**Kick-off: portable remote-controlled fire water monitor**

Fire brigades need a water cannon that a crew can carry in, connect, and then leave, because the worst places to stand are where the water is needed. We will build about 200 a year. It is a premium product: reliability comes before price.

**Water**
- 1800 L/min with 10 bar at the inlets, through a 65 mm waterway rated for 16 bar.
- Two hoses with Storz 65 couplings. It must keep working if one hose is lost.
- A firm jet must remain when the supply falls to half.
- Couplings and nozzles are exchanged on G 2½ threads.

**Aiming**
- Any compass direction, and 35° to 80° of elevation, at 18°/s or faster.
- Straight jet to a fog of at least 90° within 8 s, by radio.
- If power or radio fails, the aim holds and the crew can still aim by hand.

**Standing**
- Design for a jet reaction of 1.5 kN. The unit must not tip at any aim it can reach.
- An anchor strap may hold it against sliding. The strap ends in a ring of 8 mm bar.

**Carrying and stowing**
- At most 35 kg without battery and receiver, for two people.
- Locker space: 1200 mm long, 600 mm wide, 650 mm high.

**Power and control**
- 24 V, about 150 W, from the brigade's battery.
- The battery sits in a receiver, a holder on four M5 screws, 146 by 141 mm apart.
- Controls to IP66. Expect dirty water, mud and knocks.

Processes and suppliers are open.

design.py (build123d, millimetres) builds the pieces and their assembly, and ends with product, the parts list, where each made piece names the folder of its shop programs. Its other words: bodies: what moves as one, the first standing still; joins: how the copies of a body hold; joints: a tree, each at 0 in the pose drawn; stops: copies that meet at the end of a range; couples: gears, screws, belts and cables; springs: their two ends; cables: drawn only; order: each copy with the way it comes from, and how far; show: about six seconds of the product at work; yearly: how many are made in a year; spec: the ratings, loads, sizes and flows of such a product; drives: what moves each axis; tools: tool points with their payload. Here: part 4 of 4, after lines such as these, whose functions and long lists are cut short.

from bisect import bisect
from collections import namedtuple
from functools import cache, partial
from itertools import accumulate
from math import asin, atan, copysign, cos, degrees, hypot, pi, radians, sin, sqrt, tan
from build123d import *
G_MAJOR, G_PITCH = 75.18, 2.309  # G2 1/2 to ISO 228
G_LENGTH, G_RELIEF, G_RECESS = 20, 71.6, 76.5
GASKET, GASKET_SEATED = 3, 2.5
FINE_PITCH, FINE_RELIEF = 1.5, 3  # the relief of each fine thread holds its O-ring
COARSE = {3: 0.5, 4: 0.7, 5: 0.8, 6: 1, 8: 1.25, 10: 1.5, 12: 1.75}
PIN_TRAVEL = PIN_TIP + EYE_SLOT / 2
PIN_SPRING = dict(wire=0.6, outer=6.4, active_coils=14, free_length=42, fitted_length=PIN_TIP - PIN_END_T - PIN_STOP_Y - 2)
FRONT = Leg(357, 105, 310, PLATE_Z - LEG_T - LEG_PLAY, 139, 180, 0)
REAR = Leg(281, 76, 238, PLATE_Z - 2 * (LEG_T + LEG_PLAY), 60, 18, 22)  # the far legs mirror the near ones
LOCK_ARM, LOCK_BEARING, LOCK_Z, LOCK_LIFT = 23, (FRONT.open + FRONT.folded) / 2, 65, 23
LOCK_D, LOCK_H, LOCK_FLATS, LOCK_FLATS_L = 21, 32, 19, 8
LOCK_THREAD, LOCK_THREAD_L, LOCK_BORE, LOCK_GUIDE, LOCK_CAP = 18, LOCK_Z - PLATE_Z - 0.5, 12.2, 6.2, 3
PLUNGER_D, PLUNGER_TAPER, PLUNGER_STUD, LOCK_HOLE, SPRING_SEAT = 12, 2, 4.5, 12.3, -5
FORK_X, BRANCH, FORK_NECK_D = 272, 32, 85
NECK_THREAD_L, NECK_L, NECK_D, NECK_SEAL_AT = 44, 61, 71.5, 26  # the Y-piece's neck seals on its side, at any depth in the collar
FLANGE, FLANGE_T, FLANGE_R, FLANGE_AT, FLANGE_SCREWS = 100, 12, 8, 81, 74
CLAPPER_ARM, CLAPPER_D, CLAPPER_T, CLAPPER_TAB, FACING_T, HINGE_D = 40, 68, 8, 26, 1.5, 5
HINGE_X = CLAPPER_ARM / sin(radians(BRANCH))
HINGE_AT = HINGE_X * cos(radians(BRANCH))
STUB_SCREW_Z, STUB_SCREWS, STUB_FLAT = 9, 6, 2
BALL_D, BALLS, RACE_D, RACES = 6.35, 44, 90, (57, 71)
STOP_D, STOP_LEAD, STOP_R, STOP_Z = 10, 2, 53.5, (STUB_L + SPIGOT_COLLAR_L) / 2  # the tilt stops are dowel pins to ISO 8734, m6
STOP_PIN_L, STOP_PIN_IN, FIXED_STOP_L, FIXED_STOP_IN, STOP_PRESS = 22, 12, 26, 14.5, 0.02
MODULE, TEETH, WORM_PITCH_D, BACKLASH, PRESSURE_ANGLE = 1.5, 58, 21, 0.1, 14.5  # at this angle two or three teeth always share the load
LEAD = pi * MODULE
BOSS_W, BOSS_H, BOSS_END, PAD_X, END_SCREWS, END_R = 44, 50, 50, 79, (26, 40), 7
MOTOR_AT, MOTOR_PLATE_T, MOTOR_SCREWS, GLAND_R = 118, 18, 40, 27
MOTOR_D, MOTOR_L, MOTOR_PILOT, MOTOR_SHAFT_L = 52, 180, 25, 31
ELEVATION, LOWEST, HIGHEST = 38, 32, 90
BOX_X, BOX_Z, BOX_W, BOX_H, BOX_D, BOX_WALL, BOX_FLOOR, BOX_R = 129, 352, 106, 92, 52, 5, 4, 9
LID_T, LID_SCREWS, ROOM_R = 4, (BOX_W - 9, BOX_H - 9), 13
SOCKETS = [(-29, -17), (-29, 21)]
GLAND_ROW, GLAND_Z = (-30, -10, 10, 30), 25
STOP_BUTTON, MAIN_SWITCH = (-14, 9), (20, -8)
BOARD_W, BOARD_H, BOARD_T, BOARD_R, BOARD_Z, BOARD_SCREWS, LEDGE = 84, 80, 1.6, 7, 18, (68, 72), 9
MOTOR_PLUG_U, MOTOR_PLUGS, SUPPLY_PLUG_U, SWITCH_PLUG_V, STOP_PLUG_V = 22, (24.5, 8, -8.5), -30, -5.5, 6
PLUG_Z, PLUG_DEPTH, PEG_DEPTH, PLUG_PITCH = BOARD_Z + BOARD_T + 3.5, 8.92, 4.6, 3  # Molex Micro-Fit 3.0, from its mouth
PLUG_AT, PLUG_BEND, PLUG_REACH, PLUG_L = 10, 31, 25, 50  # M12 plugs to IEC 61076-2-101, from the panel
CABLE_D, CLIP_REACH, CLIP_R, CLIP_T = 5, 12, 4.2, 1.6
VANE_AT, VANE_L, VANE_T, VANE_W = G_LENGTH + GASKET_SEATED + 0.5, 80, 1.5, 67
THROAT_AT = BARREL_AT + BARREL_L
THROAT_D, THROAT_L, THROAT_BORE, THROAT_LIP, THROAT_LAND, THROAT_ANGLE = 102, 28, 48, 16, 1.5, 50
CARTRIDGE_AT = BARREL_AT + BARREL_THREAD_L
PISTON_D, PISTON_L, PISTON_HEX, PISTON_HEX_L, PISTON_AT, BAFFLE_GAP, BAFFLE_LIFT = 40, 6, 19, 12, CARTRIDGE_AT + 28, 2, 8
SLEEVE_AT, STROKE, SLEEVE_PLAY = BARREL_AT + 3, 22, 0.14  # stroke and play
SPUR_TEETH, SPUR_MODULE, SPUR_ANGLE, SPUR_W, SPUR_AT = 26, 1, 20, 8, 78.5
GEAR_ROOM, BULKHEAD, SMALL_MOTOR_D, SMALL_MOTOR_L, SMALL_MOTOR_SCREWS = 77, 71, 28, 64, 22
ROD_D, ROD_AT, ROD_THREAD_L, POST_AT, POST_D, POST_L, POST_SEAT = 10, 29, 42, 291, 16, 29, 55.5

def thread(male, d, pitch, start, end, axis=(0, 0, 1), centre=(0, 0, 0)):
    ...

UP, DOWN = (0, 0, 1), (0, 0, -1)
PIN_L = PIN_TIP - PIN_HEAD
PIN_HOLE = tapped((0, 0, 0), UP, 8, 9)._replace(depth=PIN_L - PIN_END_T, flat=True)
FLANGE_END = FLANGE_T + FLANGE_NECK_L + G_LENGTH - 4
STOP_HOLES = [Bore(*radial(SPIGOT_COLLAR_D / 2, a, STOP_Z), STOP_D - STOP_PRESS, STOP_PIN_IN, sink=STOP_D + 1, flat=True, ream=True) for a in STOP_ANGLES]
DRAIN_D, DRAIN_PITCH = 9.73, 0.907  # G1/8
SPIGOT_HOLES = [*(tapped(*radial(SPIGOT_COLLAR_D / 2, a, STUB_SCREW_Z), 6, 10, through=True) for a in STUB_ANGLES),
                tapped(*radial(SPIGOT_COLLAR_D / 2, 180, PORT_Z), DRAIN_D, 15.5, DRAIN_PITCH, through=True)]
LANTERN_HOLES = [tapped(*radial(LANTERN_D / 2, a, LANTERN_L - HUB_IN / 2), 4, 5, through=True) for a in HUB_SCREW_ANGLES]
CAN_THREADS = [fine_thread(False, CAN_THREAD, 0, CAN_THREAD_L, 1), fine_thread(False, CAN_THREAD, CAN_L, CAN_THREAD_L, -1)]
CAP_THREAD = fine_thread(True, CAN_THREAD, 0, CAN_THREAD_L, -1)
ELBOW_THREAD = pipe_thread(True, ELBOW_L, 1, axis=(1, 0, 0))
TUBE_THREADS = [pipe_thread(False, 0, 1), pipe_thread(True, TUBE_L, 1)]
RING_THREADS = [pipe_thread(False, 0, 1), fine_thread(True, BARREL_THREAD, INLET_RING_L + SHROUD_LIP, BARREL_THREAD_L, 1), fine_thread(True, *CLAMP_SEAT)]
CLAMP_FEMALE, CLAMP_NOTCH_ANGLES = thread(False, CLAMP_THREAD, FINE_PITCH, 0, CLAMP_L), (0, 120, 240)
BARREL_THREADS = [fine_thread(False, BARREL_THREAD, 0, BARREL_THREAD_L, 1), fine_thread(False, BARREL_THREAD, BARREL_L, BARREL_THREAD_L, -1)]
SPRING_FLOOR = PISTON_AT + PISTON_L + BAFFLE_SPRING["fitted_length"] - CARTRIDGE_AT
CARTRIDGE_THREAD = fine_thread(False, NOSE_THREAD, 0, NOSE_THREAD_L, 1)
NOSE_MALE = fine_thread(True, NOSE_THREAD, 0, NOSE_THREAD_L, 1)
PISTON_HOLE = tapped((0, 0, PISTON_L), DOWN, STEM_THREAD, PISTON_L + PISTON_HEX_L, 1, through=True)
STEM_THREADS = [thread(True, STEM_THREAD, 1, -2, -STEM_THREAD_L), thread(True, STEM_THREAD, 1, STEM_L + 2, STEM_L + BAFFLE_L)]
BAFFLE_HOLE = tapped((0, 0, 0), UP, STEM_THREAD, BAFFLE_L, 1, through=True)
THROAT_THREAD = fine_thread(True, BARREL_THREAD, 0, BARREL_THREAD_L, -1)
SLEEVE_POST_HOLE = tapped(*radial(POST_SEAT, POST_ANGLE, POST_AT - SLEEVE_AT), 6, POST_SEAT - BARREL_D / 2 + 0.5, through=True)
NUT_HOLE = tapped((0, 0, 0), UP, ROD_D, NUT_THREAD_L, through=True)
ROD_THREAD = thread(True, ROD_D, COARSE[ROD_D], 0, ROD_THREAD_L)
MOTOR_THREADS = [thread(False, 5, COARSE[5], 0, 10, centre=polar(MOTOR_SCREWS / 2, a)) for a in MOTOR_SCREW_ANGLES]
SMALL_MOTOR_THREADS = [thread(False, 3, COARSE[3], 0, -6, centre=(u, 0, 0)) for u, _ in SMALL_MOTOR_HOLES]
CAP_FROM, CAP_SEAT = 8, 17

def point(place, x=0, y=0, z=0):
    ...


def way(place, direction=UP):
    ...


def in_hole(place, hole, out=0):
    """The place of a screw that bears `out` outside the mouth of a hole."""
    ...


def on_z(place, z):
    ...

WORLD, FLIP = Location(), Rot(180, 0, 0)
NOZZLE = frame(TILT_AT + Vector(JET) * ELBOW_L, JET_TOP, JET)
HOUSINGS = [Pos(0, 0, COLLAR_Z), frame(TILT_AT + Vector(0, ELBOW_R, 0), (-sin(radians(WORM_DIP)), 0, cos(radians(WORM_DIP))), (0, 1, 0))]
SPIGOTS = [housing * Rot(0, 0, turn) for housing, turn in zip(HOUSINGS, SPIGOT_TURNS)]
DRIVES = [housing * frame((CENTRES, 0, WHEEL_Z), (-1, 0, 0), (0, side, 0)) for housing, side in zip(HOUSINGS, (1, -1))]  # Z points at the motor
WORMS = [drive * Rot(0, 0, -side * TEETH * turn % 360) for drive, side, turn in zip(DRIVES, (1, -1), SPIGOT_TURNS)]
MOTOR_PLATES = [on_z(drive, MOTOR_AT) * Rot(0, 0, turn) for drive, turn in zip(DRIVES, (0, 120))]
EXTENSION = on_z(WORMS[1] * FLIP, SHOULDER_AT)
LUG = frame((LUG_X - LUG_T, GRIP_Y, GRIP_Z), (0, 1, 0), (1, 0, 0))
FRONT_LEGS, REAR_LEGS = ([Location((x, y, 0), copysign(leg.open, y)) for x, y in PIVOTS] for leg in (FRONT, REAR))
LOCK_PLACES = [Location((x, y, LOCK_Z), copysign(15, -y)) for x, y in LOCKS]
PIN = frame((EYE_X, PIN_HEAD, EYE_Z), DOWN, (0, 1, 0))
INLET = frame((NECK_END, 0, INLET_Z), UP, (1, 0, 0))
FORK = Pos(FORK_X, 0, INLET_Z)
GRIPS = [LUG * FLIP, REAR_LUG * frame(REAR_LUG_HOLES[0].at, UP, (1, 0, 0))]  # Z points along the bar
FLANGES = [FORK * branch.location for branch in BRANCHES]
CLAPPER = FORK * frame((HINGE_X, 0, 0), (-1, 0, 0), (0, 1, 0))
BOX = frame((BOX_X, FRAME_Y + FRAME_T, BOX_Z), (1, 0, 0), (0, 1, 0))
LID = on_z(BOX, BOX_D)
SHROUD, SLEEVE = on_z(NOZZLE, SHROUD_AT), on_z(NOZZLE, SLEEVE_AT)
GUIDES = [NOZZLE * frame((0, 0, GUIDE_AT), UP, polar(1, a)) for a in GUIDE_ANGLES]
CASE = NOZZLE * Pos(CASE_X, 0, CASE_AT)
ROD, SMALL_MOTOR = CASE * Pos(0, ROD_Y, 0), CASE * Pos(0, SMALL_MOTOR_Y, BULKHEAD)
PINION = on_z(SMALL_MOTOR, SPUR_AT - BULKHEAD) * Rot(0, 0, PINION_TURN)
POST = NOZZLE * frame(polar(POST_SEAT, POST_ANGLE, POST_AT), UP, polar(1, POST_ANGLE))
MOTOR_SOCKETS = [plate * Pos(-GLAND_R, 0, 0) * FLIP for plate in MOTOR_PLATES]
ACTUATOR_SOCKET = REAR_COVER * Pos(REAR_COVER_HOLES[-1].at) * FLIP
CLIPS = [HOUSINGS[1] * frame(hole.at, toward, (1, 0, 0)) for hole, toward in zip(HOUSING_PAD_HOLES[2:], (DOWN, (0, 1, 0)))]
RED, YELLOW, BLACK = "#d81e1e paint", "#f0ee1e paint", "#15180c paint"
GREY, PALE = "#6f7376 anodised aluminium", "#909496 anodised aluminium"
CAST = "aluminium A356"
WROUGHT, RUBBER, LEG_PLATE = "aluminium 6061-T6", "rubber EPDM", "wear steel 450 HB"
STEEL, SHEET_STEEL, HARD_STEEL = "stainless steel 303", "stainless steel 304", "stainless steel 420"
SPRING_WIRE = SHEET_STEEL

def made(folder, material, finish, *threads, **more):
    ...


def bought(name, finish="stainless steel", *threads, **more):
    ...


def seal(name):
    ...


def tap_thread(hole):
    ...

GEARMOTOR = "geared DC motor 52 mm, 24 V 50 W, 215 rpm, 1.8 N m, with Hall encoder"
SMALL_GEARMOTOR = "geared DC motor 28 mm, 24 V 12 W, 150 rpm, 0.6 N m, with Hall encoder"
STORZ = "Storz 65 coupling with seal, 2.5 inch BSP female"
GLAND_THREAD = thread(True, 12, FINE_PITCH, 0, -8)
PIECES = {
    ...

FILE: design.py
    "Motor can": made("motor_can", WROUGHT, BLACK, *CAN_THREADS),
    "Can cap": made("can_cap", WROUGHT, BLACK, CAP_THREAD),
    "Extension": made("extension", HARD_STEEL, "stainless steel"),
    "Extension coupling": made("coupling", STEEL, "stainless steel"),
    "Handwheel": made("handwheel", WROUGHT, YELLOW),
    "Handle lug": made("handle_lug", WROUGHT, RED),
    "Rear lug": made("rear_lug", WROUGHT, RED),
    "Handle bar": made("handle_bar", WROUGHT, GREY),
    "Bracket foot": made("bracket_foot", "aluminium 5052-H32", GREY),
    "Bracket plate": made("bracket_plate", WROUGHT, "#7b7e7a anodised aluminium"),
    "Drive box": made("drive_box", WROUGHT, "#aab4be paint"),
    "Lid gasket": made("lid_gasket", "foam", "black rubber"),  # closed-cell EPDM sponge
    "Box lid": made("box_lid", "aluminium 5052-H32", "#aab4be paint"),
    "Drive board": made("drive_board", "FR4", "green plastic"),
    "Outlet elbow": made("outlet_elbow", CAST, RED, ELBOW_THREAD),
    "Straightener": made("straightener", WROUGHT, GREY, *TUBE_THREADS),
    "Vane": made("vane", SHEET_STEEL, "stainless steel"),
    "Inlet ring": made("inlet_ring", WROUGHT, GREY, *RING_THREADS),
    "Shroud": made("shroud", WROUGHT, GREY),
    "Barrel": made("barrel", WROUGHT, GREY, *BARREL_THREADS),
    "Cartridge": made("cartridge", WROUGHT, GREY, CARTRIDGE_THREAD),
    "Cartridge nose": made("cartridge_nose", WROUGHT, GREY, NOSE_MALE),
    "Piston": made("piston", "brass C360", "brass", tap_thread(PISTON_HOLE)),
    "Stem": made("stem", SHEET_STEEL, "stainless steel", *STEM_THREADS),
    "Baffle spring": made("baffle_spring", SPRING_WIRE, "stainless steel"),
    "Baffle": made("baffle", WROUGHT, GREY, tap_thread(BAFFLE_HOLE)),
    "Throat": made("throat", WROUGHT, GREY, THROAT_THREAD),
    "Pattern sleeve": made("pattern_sleeve", WROUGHT, GREY, tap_thread(SLEEVE_POST_HOLE)),
    "Bumper": made("bumper", RUBBER, "#f0ee1e rubber"),
    "Guide pad": made("guide_pad", WROUGHT, GREY),
    "Actuator case": made("actuator_case", WROUGHT, PALE),
    "Case gasket": made("case_gasket", RUBBER, "black rubber"),
    "Rear cover": made("rear_cover", WROUGHT, GREY),
    "Front cover": made("front_cover", WROUGHT, PALE),
    "Pinion": made("pinion", STEEL, "stainless steel"),
    "Drive nut": made("drive_nut", "phosphor bronze", "bronze", tap_thread(NUT_HOLE)),
    "Push rod": made("push_rod", STEEL, "stainless steel", ROD_THREAD),
    "Rod post": made("rod_post", "brass C360", "brass"),
    "Leg shim": made("leg_shim", SHEET_STEEL, "stainless steel"),
    "Shroud lock ring": made("shroud_lock_ring", WROUGHT, GREY, CLAMP_FEMALE),
    "Baffle stop": made("baffle_stop", STEEL, "stainless steel"),
    **{name: bought(size) for name, size in {
        "Spike screw": "ISO10642 M6x14", "Spike stud": "ISO4026 M6x20", "Pivot bolt": "ISO7380 M10x40", "Pin stop": "ISO4026 M4x14", "Keeper screw": "ISO7380 M8x10",
        "Hinge plug": "ISO4026 M8x8", "Flange screw": "ISO10642 M8x25", "Collar screw": "ISO4026 M6x10", "Ball": "BALL 6.35",
        "Ball plug": "ISO4026 M8x10", "Lantern screw": "ISO4762 M4x14",
        "Cover screw": "ISO4762 M4x18", "Coupling screw": "ISO4026 M4x4", "Hub screw": "ISO4026 M4x5", "Motor screw": "ISO4762 M5x20", "Extension screw": "ISO4026 M4x4",
        "Handwheel screw": "ISO7380 M4x10", "Lug screw": "ISO10642 M6x30", "Bar screw": "ISO4762 M8x20", "Foot screw": "ISO7380 M6x16", "Plate screw": "ISO7380 M6x20",
        "Box screw": "ISO4762 M5x12", "Board screw": "ISO4762 M3x8", "Lid screw": "ISO4762 M3x12", "Clip screw": "ISO7380 M6x10", "Guide screw": "ISO7380 M8x10", "Pad screw": "ISO7380 M8x20",
        "Case screw": "ISO10642 M5x12", "Rear cover screw": "ISO10642 M3x12", "Front cover screw": "ISO10642 M3x20", "Pattern motor screw": "ISO10642 M3x10",
        "Cover dowel": "ISO2338 3x10", "Pinion screw": "ISO4026 M3x4", "Nut bearing inner": "BEARING 6802", "Nut bearing outer": "BEARING 6802", "Post screw": "ISO7380 M6x40"}.items()},
    **{name: seal(size) for name, size in {
        "Neck seal": "ORING 71x3", "Flange seal": "ORING 71x3", "Stub seal": "ORING 75x3", "Dust seal": "ORING 86x2.5", "Swivel seal": "ORING 72x3", "Grease seal": "ORING 72x3", "Can seal": "ORING 68.5x2", "Barrel seal": "ORING 76.5x2",
        "Throat seal": "ORING 96.5x3", "Sleeve seal": "ORING 85.5x3", "Shaft seal": "shaft lip seal 12x22x5", "Motor seal": "shaft lip seal 10x22x6",
        "Rod seal": "rod lip seal 10x18x4", "Storz seal": STORZ}.items()},
    **{f"Worm bearing {race}": bought("angular contact ball bearing 7001 A, 12x28x8", "steel", grams=grams) for race, grams in (("inner", 7), ("outer", 14))},
    "Carbide tip": bought("tungsten carbide point 8 mm, 70 degrees, with shank", "#55565a steel"),
    "Hinge pin": bought("grooved pin ISO 8745 5x45", material=STEEL),
    **{name: bought(f"hardened stainless dowel pin ISO 8734 C1, {STOP_D}x{length}, m6, with vent flat", material=HARD_STEEL) for name, length in (("Stop pin", STOP_PIN_L), ("Fixed stop", FIXED_STOP_L))},
    "Gasket": bought("flat hose gasket for 2.5 inch BSP, 76x65x3", "black rubber", material=RUBBER),
    "Pull ring": bought("split ring 25 x 1.6", material=SHEET_STEEL),
    "Wheel key": bought("parallel key DIN 6885-3 5x3x12", material=SHEET_STEEL),
    **{name: bought("parallel key DIN 6885 A 3x3x16", material=SHEET_STEEL) for name in ("Shaft key", "Motor key", "Extension key")},
    **{name: bought("bonded sealing washer M5, 5.7x10x1", material=SHEET_STEEL) for name in ("Motor screw seal", "Box screw seal")},
    "Bearing shim": bought("pack of shim rings DIN 988, 20x28x0.5", material=SHEET_STEEL),
    "Handwheel washer": bought("large washer DIN 9021 M4", material=SHEET_STEEL),
    "Storz coupling": bought(STORZ, "aluminium", thread(False, G_MAJOR, G_PITCH, 0, G_LENGTH + GASKET_SEATED - 9), material=WROUGHT),
    "Drain valve": bought("automatic drain valve G1/8 with bonded seal, 25 bar", "#66625f plastic", thread(True, DRAIN_D, DRAIN_PITCH, 0, -8), material="brass C360", grams=30),
    "Grease nipple": bought("grease nipple DIN 71412 A M8x1", "stainless steel", thread(True, 8, 1, 0, -5.5), material=STEEL),
    "Relief valve": bought("grease relief valve M6, opens at 0.2 bar", "stainless steel", thread(True, 6, COARSE[6], 0, -5), material=STEEL),
    "Gearmotor": bought(GEARMOTOR, "zinc steel", *MOTOR_THREADS, grams=1170),
    "Gearmotor shaft": bought(GEARMOTOR, "steel", grams=30),
    "Pattern motor": bought(SMALL_GEARMOTOR, "zinc steel", *SMALL_MOTOR_THREADS, grams=170),
    "Pattern motor shaft": bought(SMALL_GEARMOTOR, "steel", grams=7),
    "Grip": bought("dimpled rubber hand grip for a 22 mm bar", "#2e2e2e rubber", material=RUBBER, grams=100),
    "Gap pad": bought("self-adhesive thermal gap pad 10x46x1.2, 3 W/m K", "#8fa3b8 rubber", material="silicone"),
    "Cable clip": bought("P-clip for 5 mm cable, M6 eye", "black plastic", material="PA6"),
    "Gland": bought("GLAND M12", "#3c4044 plastic"),
    **{name: bought("panel socket M12 with seal, 8 pins, 2 A each, IP67, with leads", finish, GLAND_THREAD, thread(True, 12, 1, PLUG_AT, PLUG_AT + 8), grams=14)
       for name, finish in (("Motor socket", "stainless steel"), ("Actuator socket", "brass"))},
    **{name: bought(f"{form} plug M12, 8 poles, 2 A each, IP67, moulded on its lead", "black plastic", thread(False, 12, 1, PLUG_AT + 1, PLUG_AT + 8.5), grams=12)
       for name, form in (("Motor plug", "angled"), ("Actuator plug", "straight"))},
    "Socket": bought("panel socket M16 with seal, keyed, 4 pins, 24 V 12 A, IP67", "#5a6068 plastic", thread(True, 16, FINE_PITCH, 0, -9), grams=18),
    "Pendant socket": bought("panel socket M16 with seal, keyed, 6 female contacts, 2 A each, IP67", "#5a6068 plastic", thread(True, 16, FINE_PITCH, 0, -9), thread(True, 14, 1, CAP_FROM - 2, CAP_SEAT), grams=16),
    "Pendant cap": bought("screw cap M14x1 with seal, for a panel socket, IP67", "#5a6068 plastic", thread(False, 14, 1, CAP_FROM, CAP_SEAT), grams=3),
    "Antenna": bought("stub antenna 433 MHz with seal, M12 base, IP67", "black plastic", GLAND_THREAD, grams=15),
    "Stop button": bought("emergency stop switch 16 mm with seal, 24 V 10 A, IP67", "red plastic", thread(True, 16, 1, 0, -LID_T - 8), grams=25),
    "Stop button nut": bought("panel nut M16x1", "brass", thread(False, 16, 1, 0, 3), material="brass C360"),
    "Main switch": bought("toggle switch 12 mm with sealing boot, 24 V 10 A, IP67", "black plastic", thread(True, 12, 0.75, 0, -LID_T - 8), grams=20),
    "Main switch nut": bought("panel nut M12x0.75", "brass", thread(False, 12, 0.75, 0, 3), material="brass C360"),
}


def copies(name, first, last=None):
    return [f"{name}-{k}" for k in range(first, (last or first) + 1)]


def one(*names, k=1):
    return [f"{name}-{k}" for name in names]


def share(name, k, count):
    """The k-th set of `count` copies."""
    return copies(name, (k - 1) * count + 1, k * count)


# What moves as one. Drive 1 is pan, drive 2 tilt.

def drive_fixed(k):
    counts = {"Ball": 2 * BALLS, "Ball plug": 2, "Worm bearing outer": 2, "Shaft seal": 2, "Lantern screw": 4, "Cover screw": 4, "Hub screw": 3, "Motor screw": 4, "Motor screw seal": 4, "Can seal": 2}
    return one("Swivel housing", "Swivel seal", "Grease seal", "Grease nipple", "Relief valve", "Lantern", "Bearing shim", "Worm cover", "Motor plate", "Motor seal", "Gearmotor",
               "Motor can", "Can cap", "Motor socket", "Motor plug", k=k) + [c for name, n in counts.items() for c in share(name, k, n)]


def drive_rotor(k):
    return one("Worm", "Motor key", "Coupling", "Coupling screw", "Gearmotor shaft", "Handwheel", "Handwheel washer", "Handwheel screw", k=k) + share("Worm bearing inner", k, 2) + share("Shaft key", k, 2)


BODIES = {
    "base": ["Base-1"],
    **{f"{end.lower()} leg {k}": [f"{end} leg-{k}", *one("Spike", "Carbide tip", "Spike screw", k=first + k)] for end, first in (("Front", 0), ("Rear", 2)) for k in (1, 2)},
    **{f"lock {k}": one("Lock plunger", "Lock knob", "Pull ring", k=k) for k in (1, 2)},
    "safety pin": one("Safety pin", "Strap keeper", "Keeper screw"),
    "clapper": ["Clapper-1", *copies("Clapper facing", 1, 2)],
    "turret": [*drive_fixed(1), *drive_fixed(2), *copies("Lug screw", 1, 2), *copies("Foot screw", 1, 4), *copies("Plate screw", 1, 2), *copies("Box screw", 1, 3), *copies("Box screw seal", 1, 3),
               *copies("Gland", 1, 3), *copies("Board screw", 1, 4), *copies("Lid screw", 1, 4), *copies("Cable clip", 1, 2), *copies("Clip screw", 1, 2),
               *one("Fixed stop", "Riser", "Return bend", "Handle lug", "Handle bar", "Bar screw", "Grip", "Bracket foot", "Bracket plate", "Drive box", "Socket", "Pendant socket", "Pendant cap", "Antenna", "Gap pad", "Drive board", "Lid gasket",
                    "Box lid", "Stop button", "Stop button nut", "Main switch", "Main switch nut")],
    "pan worm": drive_rotor(1),
    "tilt worm": [*drive_rotor(2), "Extension-1", "Extension coupling-1", *copies("Extension key", 1, 2), *copies("Extension screw", 1, 2)],
    "nozzle": [*one("Stub seal", "Dust seal", "Drain valve", "Wheel key", "Worm wheel", k=2), *share("Collar screw", 2, STUB_SCREWS), *copies("Gasket", 4, 5),
               *[c for name in ("Stop pin", "Vane", "Barrel seal", "Case screw", "Case gasket", "Cover dowel", "Pattern motor screw", "Nut bearing outer") for c in copies(name, 1, 2)],
               *copies("Rear cover screw", 1, 4), *copies("Front cover screw", 1, 4),
               *one("Tilt spigot", "Outlet elbow", "Straightener", "Inlet ring", "Shroud lock ring", "Shroud", "Barrel", "Cartridge", "Cartridge nose", "Baffle spring", "Throat", "Throat seal", "Guide screw",
                    "Guide pad", "Pad screw", "Actuator case", "Rear cover", "Front cover", "Actuator socket", "Actuator plug", "Pattern motor", "Rod seal")],
    "baffle": one("Piston", "Stem", "Baffle", "Baffle stop"),
    "sleeve": one("Pattern sleeve", "Sleeve seal", "Bumper", "Rod post", "Push rod", "Post screw"),
    "drive nut": ["Drive nut-1", *copies("Nut bearing inner", 1, 2)],
    "pinion": one("Pinion", "Pinion screw", "Pattern motor shaft"),
}


def joint(name, kind, on, moves, place, **more):
    return {"name": name, "type": kind, "on": on, "moves": moves, "at": point(place), "axis": way(place), **more}


def leg_joint(end, leg, places, k):
    fold = (leg.folded - leg.open) * (-1, 1)[k - 1]
    name = f"{end} leg {k}"
    return joint(name, "hinge", "base", name, on_z(places[k - 1], leg.root_z), range=sorted((0, fold)), after={f"lock {k}": LOCK_LIFT}, holds_by=[f"Lock plunger-{k}", f"{end.title()} leg-{k}"])


JOINTS = [
    joint("pan", "hinge", "base", "turret", on_z(HOUSINGS[0], RACES[0])),
    joint("tilt", "hinge", "turret", "nozzle", on_z(HOUSINGS[1], RACES[0]), range=[LOWEST - ELEVATION, HIGHEST - ELEVATION]),
    joint("pattern", "slide", "nozzle", "sleeve", SLEEVE, range=[0, STROKE]),
    joint("pan worm", "hinge", "turret", "pan worm", DRIVES[0]),
    joint("tilt worm", "hinge", "turret", "tilt worm", DRIVES[1]),
    joint("drive nut", "hinge", "nozzle", "drive nut", on_z(ROD, SPUR_AT)),
    joint("pinion", "hinge", "nozzle", "pinion", PINION),
    joint("baffle", "slide", "nozzle", "baffle", on_z(NOZZLE, PISTON_AT), range=[0, BAFFLE_LIFT]),
    joint("clapper", "hinge", "base", "clapper", FORK * Pos(HINGE_X, 0, 0), range=[BRANCH - 90, 90 - BRANCH], holds_by="load"),
    *(joint(f"lock {k}", "slide", "base", f"lock {k}", LOCK_PLACES[k - 1], range=[0, LOCK_LIFT]) for k in (1, 2)),
    joint("safety pin", "slide", "base", "safety pin", PIN, range=[-PIN_TRAVEL, 0]),
    *(leg_joint(*leg, k) for leg in (("front", FRONT, FRONT_LEGS), ("rear", REAR, REAR_LEGS)) for k in (1, 2)),
]

JOINS = [
    # TIG fillets round the sockets, on a fixture that holds both housings by their journal bores and worm pads. Each housing is welded to its own bend first,
    # and its seal land is bored then, with nothing before its mouth; the seam between the bends comes last. Races and worm seats are cut on the loose housing.
    ["Swivel housing-1", "Riser-1", "weld"], ["Riser-1", "Return bend-1", "weld"], ["Return bend-1", "Swivel housing-2", "weld"],
    ["Hinge pin-1", "Y-piece-1", "press"], ["Grip-1", "Handle bar-1", "glue"], ["Grip-2", "Handle bar-2", "glue"], ["Gap pad-1", "Drive box-1", "glue"], ["Rod seal-1", "Front cover-1", "press"],
    ["Bumper-1", "Pattern sleeve-1", "snap"], ["Bumper-1", "Pattern sleeve-1", "glue"],
    # Retaining compound on 3300 mm2 holds 26 kN against 7.3 kN at 16 bar; the collar screws, in their notches, back it up.
    ["Pan spigot-1", "Base-1", "glue"], ["Tilt spigot-1", "Outlet elbow-1", "glue"],
    ["Baffle stop-1", "Stem-1", "glue"],  # retaining compound; the baffle behind it takes the load
    ["Stop pin-1", "Tilt spigot-1", "press"], ["Stop pin-2", "Tilt spigot-1", "press"], ["Fixed stop-1", "Swivel housing-2", "press"],  # wet with retaining compound, which locks them and seals their bare seats
    *([f"Carbide tip-{k}", f"Spike-{k}", "solder"] for k in range(1, 6)),  # silver solder
    # Threads that are locked and sealed with compound
    *([a, b, "glue"] for a, b in (("Inlet collar-1", "Base-1"), ("Hinge plug-1", "Y-piece-1"), ("Pin stop-1", "Base-1"), ("Stem-1", "Piston-1"), ("Stem-1", "Baffle-1"),
                                  ("Cartridge nose-1", "Cartridge-1"), ("Lock knob-1", "Lock plunger-1"), ("Lock knob-2", "Lock plunger-2"))),
    # All other screws take thread-locking compound, and lanterns and worm covers flange sealant; these are not listed
    *([f"Worm bearing inner-{k}", f"Worm-{(k + 1) // 2}", "press"] for k in (1, 2, 3, 4)),
    *([f"Ball plug-{k}", f"Swivel housing-{(k + 1) // 2}", "glue"] for k in (1, 2, 3, 4)),  # set flush with the race, in thread-locking compound
    *(join for k, spigot_name in ((1, "Pan spigot-1"), (2, "Tilt spigot-1")) for join in (
        [f"Worm wheel-{k}", spigot_name, "press"], [f"Clapper facing-{k}", "Clapper-1", "glue"], [f"Pull ring-{k}", f"Lock knob-{k}", "linked"], [f"Nut bearing inner-{k}", "Drive nut-1", "press"],
        [f"Shaft seal-{2 * k - 1}", f"Lantern-{k}", "press"], [f"Shaft seal-{2 * k}", f"Worm cover-{k}", "press"], [f"Motor seal-{k}", f"Motor plate-{k}", "press"], [f"Cover dowel-{k}", "Actuator case-1", "press"])),
]


# Order of assembly

def put(names, place=None, direction=UP, travel=40, **more):
    names = names if isinstance(names, list) else [names]
    return {"put": names, **({"from": way(place, direction), "travel": travel} if place else {}), **more}


def group(name, steps, place, direction=UP, travel=40, **more):
    return [{"group": name, "steps": steps}, put("@" + name, place, direction, travel, **more)]


def radial_screws(names, place, holes, travel=15):
    return [put(name, in_hole(place, hole), travel=travel) for name, hole in zip(names, holes)]


def spike_steps(k):
    return group(f"spike {k}", [put(f"Spike-{k}"), put(f"Carbide tip-{k}", WORLD, DOWN, 10)], WORLD, DOWN)


def base_steps():
    pin = [put("Safety pin-1"), put("Pin spring-1", PIN, DOWN, PIN_L)]
    steps = [put("Base-1"), *group("pin", pin, PIN, DOWN, PIN_L), put("Pin stop-1", WORLD, DOWN, 20), put("Strap keeper-1", PIN, DOWN), put("Keeper screw-1", PIN, DOWN),
             put(copies("Pivot bush", 1, 2), WORLD, DOWN), put(copies("Front leg", 1, 2), WORLD, DOWN), put(copies("Rear leg", 1, 2), WORLD, DOWN), put(copies("Leg shim", 1, 2), WORLD, DOWN),
             put("Bottom disc-1", WORLD, DOWN), put(copies("Pivot bolt", 1, 2), WORLD, DOWN), *(step for k in (1, 2, 3, 4) for step in spike_steps(k)), put(copies("Spike screw", 1, 4), WORLD)]
    for k in (1, 2):
        steps += group(f"lock {k}", [put(f"Lock plunger-{k}"), put(f"Lock spring-{k}", WORLD, UP, 45), put(f"Lock body-{k}", WORLD, UP, 55), put(f"Lock knob-{k}", WORLD),
                                     put(f"Pull ring-{k}", in_place="opened")], WORLD, UP, 50)
    return steps

def inlet_steps():
    near = way(FLANGES[0])
    side = Vector(point(FLANGES[0], z=HINGE_AT - FLANGE_AT)) - Vector(point(CLAPPER))
    middle = (side - Vector(near) * CLAPPER_ARM).normalized() * CLAPPER_ARM + Vector(near) * CLAPPER_ARM
    swing = {"at": point(CLAPPER), "axis": UP, "angle": -BRANCH}
    fork = [put("Y-piece-1"), {"group": "clapper", "steps": [put("Clapper-1"), put("Clapper facing-1", CLAPPER), put("Clapper facing-2", CLAPPER, DOWN)]},
            put("@clapper", turn=swing, path=[tuple(side / 4), tuple(middle - side / 4), tuple(side + Vector(near) * CLAPPER_ARM - middle), tuple(Vector(near) * 70)]),
            put("Hinge pin-1", WORLD, DOWN, 60), put("Hinge plug-1", WORLD, DOWN), put("Spike stud-1", WORLD, DOWN), *spike_steps(5), put("Inlet lock ring-1", INLET, DOWN, NECK_L)]
    for k, flange in enumerate(FLANGES, 1):
        fork += [*group(f"flange {k}", [put(f"Inlet flange-{k}"), put(f"Flange seal-{k}", flange, DOWN, 15)], flange), put(share("Flange screw", k, 4), flange),
                 *group(f"coupling {k}", [put(f"Storz coupling-{k}"), put(f"Storz seal-{k}", flange), put(f"Gasket-{1 + k}", flange, DOWN)], flange)]
    fork += [put("Rear lug-1", WORLD), put(copies("Lug screw", 3, 4), WORLD), put("Handle bar-2", GRIPS[1]), put("Bar screw-2", GRIPS[1], UP, 145), put("Grip-2", GRIPS[1], UP, 135)]
    return [*group("collar", [put("Inlet collar-1"), put("Gasket-1", INLET, DOWN), put("Neck seal-1", INLET)], INLET), *group("fork", fork, INLET)]


def swivel_steps(k, spigot_name):
    place, housing_place = SPIGOTS[k - 1], HOUSINGS[k - 1]
    # The tilt spigot's stop pins are pressed in at the bench, over a mandrel, and it goes in with them turned away from the pan housing.
    # The fixed stop comes after the balls, which are fed while the joint still turns all round.
    pins, turned = (radial_screws(copies("Stop pin", 1, 2), place, STOP_HOLES), {"turn": {"at": point(place), "axis": way(place), "angle": 45}}) if k == 2 else ([], {})
    steps = [put(f"Swivel seal-{k}", place, DOWN, 95), put(f"Grease seal-{k}", place, DOWN, 95),
             *group(f"spigot {k}", [put(spigot_name), *pins, put(f"Stub seal-{k}", place, DOWN), put(f"Dust seal-{k}", place, UP, 95), put(f"Wheel key-{k}", place, (1, 0, 0), 10), put(f"Worm wheel-{k}", place, UP, 55),
                                    put(f"Drain valve-{k}", place, (-1, 0, 0), 15)], place, DOWN, 100, **turned)]
    # The balls are fed in pairs through the two ports and rolled round, the farthest first.
    for n in sorted(range(BALLS), key=lambda n: -min(n, BALLS - n)):
        roll = {"at": point(housing_place), "axis": way(housing_place), "angle": 360 * (-n if n <= BALLS / 2 else BALLS - n) / BALLS}
        steps.append(put(share("Ball", (k - 1) * BALLS + n + 1, 2), path=[way(housing_place, (-22, 0, 0))], **({"turn": roll} if n else {})))
    return [*steps, put(share("Ball plug", k, 2), housing_place, (-1, 0, 0), 15), put(f"Grease nipple-{k}", housing_place, UP, 10), put(f"Relief valve-{k}", housing_place, (-1, 0, 0), 8)]


def drive_steps(k):
    drive, rotor, plate = DRIVES[k - 1], WORMS[k - 1], MOTOR_PLATES[k - 1]
    near, far = 2 * k - 1, 2 * k
    cover_path = [way(drive, (0, 0, -40)), way(drive, (140, 0, 0))][:k]  # the tilt worm's cover comes up from below, under the riser
    # One bearing is pressed on at the bench. The other follows in the housing, with the anvil on the worm's free end, before cover and lantern close it.
    steps = [{"group": f"worm {k}", "steps": [put(f"Worm-{k}"), put(one("Worm bearing inner", "Worm bearing outer", k=near), drive, UP, 55)]},
             put(f"@worm {k}", path=[way(drive, (0, 0, 150))], lead=LEAD, at=point(drive)), put(one("Worm bearing inner", "Worm bearing outer", k=far), drive, DOWN, 50),
             *group(f"cover {k}", [put(f"Worm cover-{k}"), put(f"Shaft seal-{far}", drive, UP, 10)], None, path=cover_path), put(share("Cover screw", k, 4), drive, DOWN, 120), put(f"Bearing shim-{k}", drive, UP, 55),
             put(f"Shaft key-{near}", rotor, (1, 0, 0), 10), *group(f"lantern {k}", [put(f"Lantern-{k}"), put(f"Shaft seal-{near}", drive, DOWN, 10)], drive, UP, 45), put(share("Lantern screw", k, 4), drive, UP, 20)]
    motor_steps = [put(one("Gearmotor", "Gearmotor shaft", k=k)), put(f"Motor seal-{k}", drive, DOWN, 35), put(f"Motor key-{k}", rotor, (1, 0, 0), 10), put(f"Coupling-{k}", drive, DOWN, 30), put(f"Coupling screw-{k}", rotor, (0, 1, 0), 10),
                   put(f"Motor plate-{k}", drive, DOWN, 80), put(share("Motor screw seal", k, 4), drive, DOWN, 30), put(share("Motor screw", k, 4), drive, DOWN, 30),
                   put(f"Motor socket-{k}", drive, DOWN, 15), put(f"Can seal-{2 * k - 1}", plate, UP, 200),
                   put(f"Motor can-{k}", plate, UP, 200), *group(f"cap {k}", [put(f"Can cap-{k}"), put(f"Can seal-{2 * k}", plate, DOWN, 20)], plate)]
    steps += [*group(f"motor {k}", motor_steps, drive), *radial_screws(share("Hub screw", k, 3), on_z(drive, BOSS_END), LANTERN_HOLES, 8)]
    steps.append(put(f"Shaft key-{far}", rotor, (1, 0, 0), 8))
    if k == 2:
        steps += [put("Extension coupling-1", drive, DOWN, 30), *group("extension", [put("Extension-1"), put(copies("Extension key", 1, 2), rotor, (1, 0, 0), 8)], drive, DOWN),
                  put(copies("Extension screw", 1, 2), EXTENSION, (0, 1, 0), 8)]
    return steps + [put(f"{name}-{k}", drive, DOWN, 30) for name in ("Handwheel", "Handwheel washer", "Handwheel screw")]


def actuator_steps():
    return [put("Actuator case-1"), put(one("Pattern motor", "Pattern motor shaft"), CASE, DOWN, 100), put(copies("Pattern motor screw", 1, 2), CASE), put("Pinion-1", CASE), put("Pinion screw-1", PINION, (1, 0, 0), 6),
            *group("nut", [put("Drive nut-1"), put(one("Nut bearing inner", "Nut bearing outer"), CASE, DOWN), put(one("Nut bearing inner", "Nut bearing outer", k=2), CASE), put("Push rod-1", CASE, UP, 70)], CASE, UP, 70),
            put(copies("Cover dowel", 1, 2), CASE, UP, 10), put("Case gasket-2", CASE, UP, 80), *group("front cover", [put("Front cover-1"), put("Rod seal-1", CASE, DOWN, 15)], CASE, UP, 80), put(copies("Front cover screw", 1, 4), CASE),
            put("Case gasket-1", CASE, DOWN), put("Rear cover-1", CASE, DOWN), put(copies("Rear cover screw", 1, 4), CASE, DOWN), put("Actuator socket-1", CASE, DOWN),
            put("Shroud-1", NOZZLE, (-1, 0, 0)), put(copies("Case screw", 1, 2), path=[way(NOZZLE, (-115, 0, 0))])]


def nozzle_steps():
    sleeve = [put("Pattern sleeve-1"), put("Sleeve seal-1", NOZZLE, UP, 110), put("Bumper-1", NOZZLE, UP, 60), put("Rod post-1", POST)]
    return [put("Barrel-1"), put("Cartridge-1", NOZZLE, DOWN, 170), *group("sleeve", sleeve, NOZZLE, UP, 200),
            *group("shroud", actuator_steps(), NOZZLE, DOWN, 150), put("Post screw-1", POST, UP, 45),
            put("Guide screw-1", GUIDES[0], UP, 15), put("Guide pad-1", GUIDES[1]), put("Pad screw-1", GUIDES[1]),
            *group("throat", [put("Throat-1"), put("Barrel seal-2", NOZZLE, DOWN, 20), put("Throat seal-1", NOZZLE, UP, 25)], NOZZLE, UP, 80),
            *group("baffle", [put("Stem-1"), put("Baffle-1", NOZZLE), put("Baffle stop-1", NOZZLE, DOWN, 210)], NOZZLE, UP, 230), put("Baffle spring-1", NOZZLE, DOWN, 170), put("Piston-1", NOZZLE, DOWN, 80), put("Cartridge nose-1", NOZZLE, DOWN, 60),
            *group("inlet ring", [put("Inlet ring-1"), put("Shroud lock ring-1", NOZZLE), put("Barrel seal-1", NOZZLE, UP, 20), put("Gasket-5", NOZZLE, DOWN)], NOZZLE, DOWN)]


def box_steps():
    lid = [put("Box lid-1"), put(one("Stop button", "Main switch"), LID), put(one("Stop button nut", "Main switch nut"), LID, DOWN)]
    return [put("Bracket foot-1", WORLD, (1, 0, 0)), put(copies("Foot screw", 1, 4), WORLD, (1, 0, 0), 20), put("Bracket plate-1", WORLD), put(copies("Plate screw", 1, 2), WORLD, DOWN, 25),
            *group("box", [put("Drive box-1"), put(one("Socket", "Pendant socket"), BOX, DOWN), put("Pendant cap-1", BOX, DOWN), put([*copies("Gland", 1, 3), "Antenna-1"], BOX, (1, 0, 0))], BOX),
            put(copies("Box screw seal", 1, 3), BOX, UP, 55), put(copies("Box screw", 1, 3), BOX, UP, 65), put("Gap pad-1", BOX), put("Drive board-1", BOX), put(copies("Board screw", 1, 4), BOX, UP, 45), put("Lid gasket-1", BOX), *group("lid", lid, BOX), put(copies("Lid screw", 1, 4), BOX)]


TURRET_STEPS = [put("Riser-1"), put("Swivel housing-1", WORLD, DOWN), *group("loop", [put("Return bend-1"), put("Swivel housing-2", HOUSINGS[1], DOWN)], HOUSINGS[1]),
                *swivel_steps(1, "Pan spigot-1"), *swivel_steps(2, "Tilt spigot-1"), put("Fixed stop-1", HOUSINGS[1], DOWN), *drive_steps(1), *drive_steps(2),
                put("Outlet elbow-1", HOUSINGS[1], DOWN), *radial_screws(share("Collar screw", 2, STUB_SCREWS), SPIGOTS[1], SPIGOT_HOLES),
                put("Handle lug-1", LUG, DOWN), put(copies("Lug screw", 1, 2), LUG, DOWN, 35), put("Handle bar-1", LUG, DOWN), put("Bar screw-1", LUG, DOWN, 145), put("Grip-1", LUG, DOWN, 135), *box_steps(),
                put(copies("Cable clip", 1, 2), CLIPS[0], UP, 15), put(copies("Clip screw", 1, 2), CLIPS[0], UP, 15)]
ORDER = [*base_steps(), *inlet_steps(), *group("turret", TURRET_STEPS, WORLD), *radial_screws(share("Collar screw", 1, STUB_SCREWS), SPIGOTS[0], SPIGOT_HOLES),
         *group("straightener", [put("Straightener-1"), *group("vanes", [put("Vane-1"), put("Vane-2", NOZZLE, UP, VANE_L)], NOZZLE, DOWN, 110), put("Gasket-4", NOZZLE, DOWN)], NOZZLE),
         *group("nozzle", nozzle_steps(), NOZZLE), put("Actuator plug-1", ACTUATOR_SOCKET, UP, 10), *(put(f"Motor plug-{k}", place, UP, 9) for k, place in enumerate(MOTOR_SOCKETS, 1))]


# Wiring. All of it rides on the turret, so the endless pan needs no slip ring.

def via(place, at, heading, body="turret"):
    return [body, point(place, *at), way(place, Vector(heading).normalized())]


def wire(d, colour, *stations):
    return {"d": d, "finish": f"{colour} rubber", "through": list(stations)}


AHEAD, BACK, ACROSS = (1, 0, 0), (-1, 0, 0), (0, 1, 0)


def from_board(k):
    """From the k-th motor plug on the board out through its gland."""
    v = GLAND_ROW[-1 - k]
    return [via(BOX, (MOTOR_PLUG_U, MOTOR_PLUGS[k], PLUG_Z), AHEAD), via(BOX, (BOX_W / 2 - 8, v, GLAND_Z), AHEAD), via(BOX, (BOX_W / 2 + 23, v, GLAND_Z), AHEAD)]


def into_plug(socket):
    return via(socket, (-PLUG_REACH, 0, PLUG_BEND), AHEAD)


def motor_lead(plate):
    """From the motor plate's socket along the can to the motor's end cap."""
    r, rear = MOTOR_D / 2 + 5, MOTOR_PLATE_T + MOTOR_L
    return wire(CABLE_D, "black", via(plate, (-GLAND_R, 0, 8), UP), via(plate, (-GLAND_R - 1.8, 0, MOTOR_PLATE_T), (-0.15, 0, 1)), via(plate, (-r, 0, 45), UP),
                via(plate, (-r, 0, rear + 4), UP), via(plate, (-r + 18, 0, rear + 22), AHEAD), via(plate, (-r + 36, 0, rear + 4), DOWN), via(plate, (-r + 36, 0, rear), DOWN))


def through_clip(clip, heading):
    return [via(clip, (CLIP_REACH, heading * y, CLIP_R), (0, heading, 0)) for y in (-7, 7)]


def socket_lead(colour, u, v):
    """From a socket round the board's edge to its plug."""
    edge = -BOARD_W / 2
    return wire(1.8, colour, via(BOX, (u, v, 9), UP), via(BOX, (u - 6.5, v, 15.5), BACK), via(BOX, (edge + 3.3, v, 15.5), BACK), via(BOX, (edge - 3.2, v, 22), UP),
                via(BOX, (edge + 3.3, v, 28.5), AHEAD), via(BOX, (SUPPLY_PLUG_U, v, PLUG_Z), (1, 0, -0.7)))


def switch_leads(at, depth, plug_v, stacked=False):
    """From a switch in the lid over the board's parts, and round into its plug, whose poles lie side by side or stacked."""
    (u, v), top = at, BOX_D - depth
    return [wire(1.8, "red", via(BOX, (u, v + pole, top), DOWN), via(BOX, (u - 6, v + pole, top - 6), BACK), via(BOX, (SUPPLY_PLUG_U - 7, plug_v + pole, PLUG_Z + 12), BACK),
                 via(BOX, (SUPPLY_PLUG_U - 13, plug_v + pole, PLUG_Z + 6), DOWN), via(BOX, (SUPPLY_PLUG_U - 7, plug_v + pole, PLUG_Z), AHEAD),
                 via(BOX, (SUPPLY_PLUG_U, plug_v, PLUG_Z + pole) if stacked else (SUPPLY_PLUG_U, plug_v + pole, PLUG_Z), AHEAD))
            for pole in (-PLUG_PITCH / 2, PLUG_PITCH / 2)]


CABLES = [
    wire(CABLE_D, "black", *from_board(0), via(WORLD, (231, 12, 318), (0, 1, -0.3)), via(WORLD, (214, 54, 280), (-0.6, 0.45, -0.7)), via(WORLD, (165, 80, 228), (-1, 0.25, -0.5)),
         into_plug(MOTOR_SOCKETS[0])),
    wire(CABLE_D, "black", *from_board(1), via(WORLD, (234, 16, 340), ACROSS), via(WORLD, (200, 48, 326), (-1, 0.1, -0.4)), via(WORLD, (90, 50, 282), (-1, 0.15, -0.3)),
         via(WORLD, (0, 78, 274), (-1, 0.4, 0)), via(WORLD, (-62, 102, 291), (-1, 0.3, 0.35)), *through_clip(CLIPS[1], 1), via(WORLD, (-112, 192, 286), (-0.8, 0.6, -0.4)),
         via(WORLD, (-165, 206, 240), (-1, -0.1, -0.8)), into_plug(MOTOR_SOCKETS[1])),
    wire(CABLE_D, "black", *from_board(2), via(WORLD, (232, 13, 358), (0, 1, -0.2)), via(WORLD, (199, 41, 335), (-1, 0.1, -0.5)), via(WORLD, (90, 43, 285), (-1, 0.15, -0.3)),
         via(WORLD, (0, 71, 274), (-1, 0.4, 0)), via(WORLD, (-60, 94, 287), (-1, 0.35, 0.3)), *through_clip(CLIPS[0], -1),
         via(NOZZLE, (38, 42, -18), (0, -0.3, 1), "nozzle"), via(NOZZLE, (54, 28, 42), (0.35, -0.3, 1), "nozzle"), via(ACTUATOR_SOCKET, (0, 0, PLUG_L), DOWN, "nozzle")),
    *map(motor_lead, MOTOR_PLATES),
    *(wire(1.2, colour, via(ACTUATOR_SOCKET, (pole, 0, -8), DOWN, "nozzle"), via(CASE, (pole, 3, 5.5), (0, -1, 0), "nozzle"), via(CASE, (pole, -3, 2.6), (0, -1, -0.3), "nozzle"),
           via(CASE, (pole, -11, BULKHEAD - SMALL_MOTOR_L), UP, "nozzle")) for colour, pole in (("red", -1.2), ("black", 1.2))),
    *(socket_lead(colour, u, v + side * PLUG_PITCH / 2) for (u, v), colours in zip(SOCKETS, (("red", "black"), ("grey", "grey"))) for side, colour in zip((-1, 1), colours)),
    *switch_leads(STOP_BUTTON, 17, STOP_PLUG_V, stacked=True), *switch_leads(MAIN_SWITCH, 15, SWITCH_PLUG_V),
    wire(1.4, "grey", via(BOX, (BOX_W / 2 - 8, GLAND_ROW[0], GLAND_Z), BACK), via(BOX, (MOTOR_PLUG_U, GLAND_ROW[0], BOARD_Z + BOARD_T + 1.5), BACK)),
]

product = {
    "name": "Portable radio-controlled fire monitor",
    "yearly": 200,
    "pieces": PIECES,
    "bodies": BODIES,
    "joins": JOINS,
    "joints": JOINTS,
    "stops": [{"joint": "tilt", "at": LOWEST - ELEVATION, "between": ["Stop pin-1", "Fixed stop-1"]}, {"joint": "tilt", "at": HIGHEST - ELEVATION, "between": ["Stop pin-2", "Fixed stop-1"]},
              *({"joint": "pattern", "at": at, "between": ["Pattern sleeve-1", "Guide screw-1"]} for at in (0, STROKE)),
              {"joint": "baffle", "at": 0, "between": ["Baffle stop-1", "Cartridge-1"]}, {"joint": "baffle", "at": BAFFLE_LIFT, "between": ["Piston-1", "Cartridge-1"]},
              *({"joint": "safety pin", "at": at, "between": one("Safety pin", "Pin stop")} for at in (0, -PIN_TRAVEL)),
              *({"joint": f"lock {k}", "at": at, "between": one(name, "Lock body", k=k)} for k in (1, 2) for at, name in ((0, "Lock knob"), (LOCK_LIFT, "Lock plunger")))],
    "couples": [{"follows": "pan worm", "drive": "pan", "ratio": TEETH, "between": ["Worm-1", "Worm wheel-1"]},
                {"follows": "tilt worm", "drive": "tilt", "ratio": TEETH, "between": ["Worm-2", "Worm wheel-2"]},
                {"follows": "drive nut", "drive": "pattern", "ratio": -360 / COARSE[ROD_D], "between": ["Drive nut-1", "Push rod-1"]},
                {"follows": "pinion", "drive": "drive nut", "ratio": -1, "between": ["Pinion-1", "Drive nut-1"]}],
    "springs": [*({"copy": f"Lock spring-{k}", "from": ["base", point(place, z=LOCK_H - LOCK_CAP)], "to": [f"lock {k}", point(place, z=SPRING_SEAT)]} for k, place in enumerate(LOCK_PLACES, 1)),
                {"copy": "Pin spring-1", "from": ["base", point(PIN, z=PIN_HOLE.depth - PIN_SPRING["fitted_length"])], "to": ["safety pin", point(PIN, z=PIN_HOLE.depth)]},
                {"copy": "Baffle spring-1", "from": ["nozzle", point(NOZZLE, z=CARTRIDGE_AT + SPRING_FLOOR)], "to": ["baffle", point(NOZZLE, z=PISTON_AT + PISTON_L)]}],
    # Worms: 1.8 N m x 58 x 0.42 at 215 rpm and 2.8 A, limited at 3.5 A. Rod: 0.6 N m on M10 at 150 rpm.
    "drives": [*({"joint": name, "by": one("Gearmotor", "Gearmotor shaft", k=k), "rated": 44, "peak": 56, "speed": 22, "brake": True} for k, name in ((1, "pan"), (2, "tilt"))),
               {"joint": "pattern", "by": one("Pattern motor", "Pattern motor shaft"), "rated": 500, "peak": 800, "speed": 3.7, "brake": True}],
    "tools": [{"on": "Throat-1", "at": point(NOZZLE, z=THROAT_AT + THROAT_L), "payload_kg": 1.5}],  # the water in the nozzle
    # 24 V rail: quick-change battery on the bracket (not fitted) -> socket with four pins -> plug J1 (three poles) -> 10 A fuse -> main switch on J6 (two poles in a row), 8.5 A at most.
    # Motor rail: 24 V rail -> stop button on J7 (two poles, stacked) -> three DRV8874 bridges. The worms and the lead screw hold the aim when it is cut.
    # Each bridge has 0.2 ohm and loses 2.5 W at 2.8 A when hot; vias, gap pad and rib take that into the box, at a rise of 35 K.
    # 3.3 V rail: step-down module behind a diode and a 0.35 A resettable fuse on the 24 V rail, 1 A, for the controller, the 433 MHz radio and the three Hall encoders.
    # Pan motor: bridge U3 (3.5 A), plug J3, cable 1. Tilt motor: U4 (3.5 A), J4, cable 2. Pattern motor: U5 (1.2 A), J5, cable 3.
    # Each cable has 8 x 0.25 mm2, two cores to each motor pole and four to the encoder, and ends in an M12 plug.
    # Pendant rail: 24 V rail -> 0.2 A resettable fuse -> diode -> capped socket with six female contacts, which the battery's plug can't enter. Its RS-485 pair has suppressors.
    # The bridges report their current: tilt and pattern find their stops at a creep, by its rise. The endless pan is steered by eye, with straps to three anchors.
    # Of the six cores in the actuator and the four at the pendant socket, two are drawn; the leads end at the mouths of their plugs
    "cables": CABLES,
    "order": ORDER,
    "show": [{"move": {"baffle": BAFFLE_LIFT - 1, "pattern": STROKE, "tilt": 12}, "seconds": 1.2}, {"move": {"pan": -50}, "seconds": 1.2}, {"move": {"pan": 50, "tilt": HIGHEST - ELEVATION - 4}, "seconds": 1.8},
             {"move": {"pattern": 0, "tilt": LOWEST - ELEVATION + 1}, "seconds": 1.2}, {"move": {"pan": 0, "tilt": 0, "baffle": 0}, "seconds": 1}],
    "spec": {
        "grams": 26000,
        "volts": 24, "watts": 150, "ip": 66,
        "mates": [[copy, "G2-1/2"] for copy in ("Outlet elbow-1", "Inlet flange-1", "Inlet flange-2")],  # ISO 228, for the nozzle and the Storz couplings
        "flows": [{"of": "water", "bar": 16, "in": point(flange, z=FLANGE_END - 5), "out": point(NOZZLE, x=40, z=THROAT_AT + THROAT_L - 1), "open": {"baffle": BAFFLE_LIFT}} for flange in FLANGES],
        "loads": [{"on": "Throat-1", "newtons": 1500, "way": way(NOZZLE, DOWN), "at": point(NOZZLE, z=THROAT_AT)},
                  *({"in": copy, "bar": 16} for copy in one("Base", "Y-piece", "Riser", "Return bend", "Outlet elbow", "Barrel"))],
    },
}
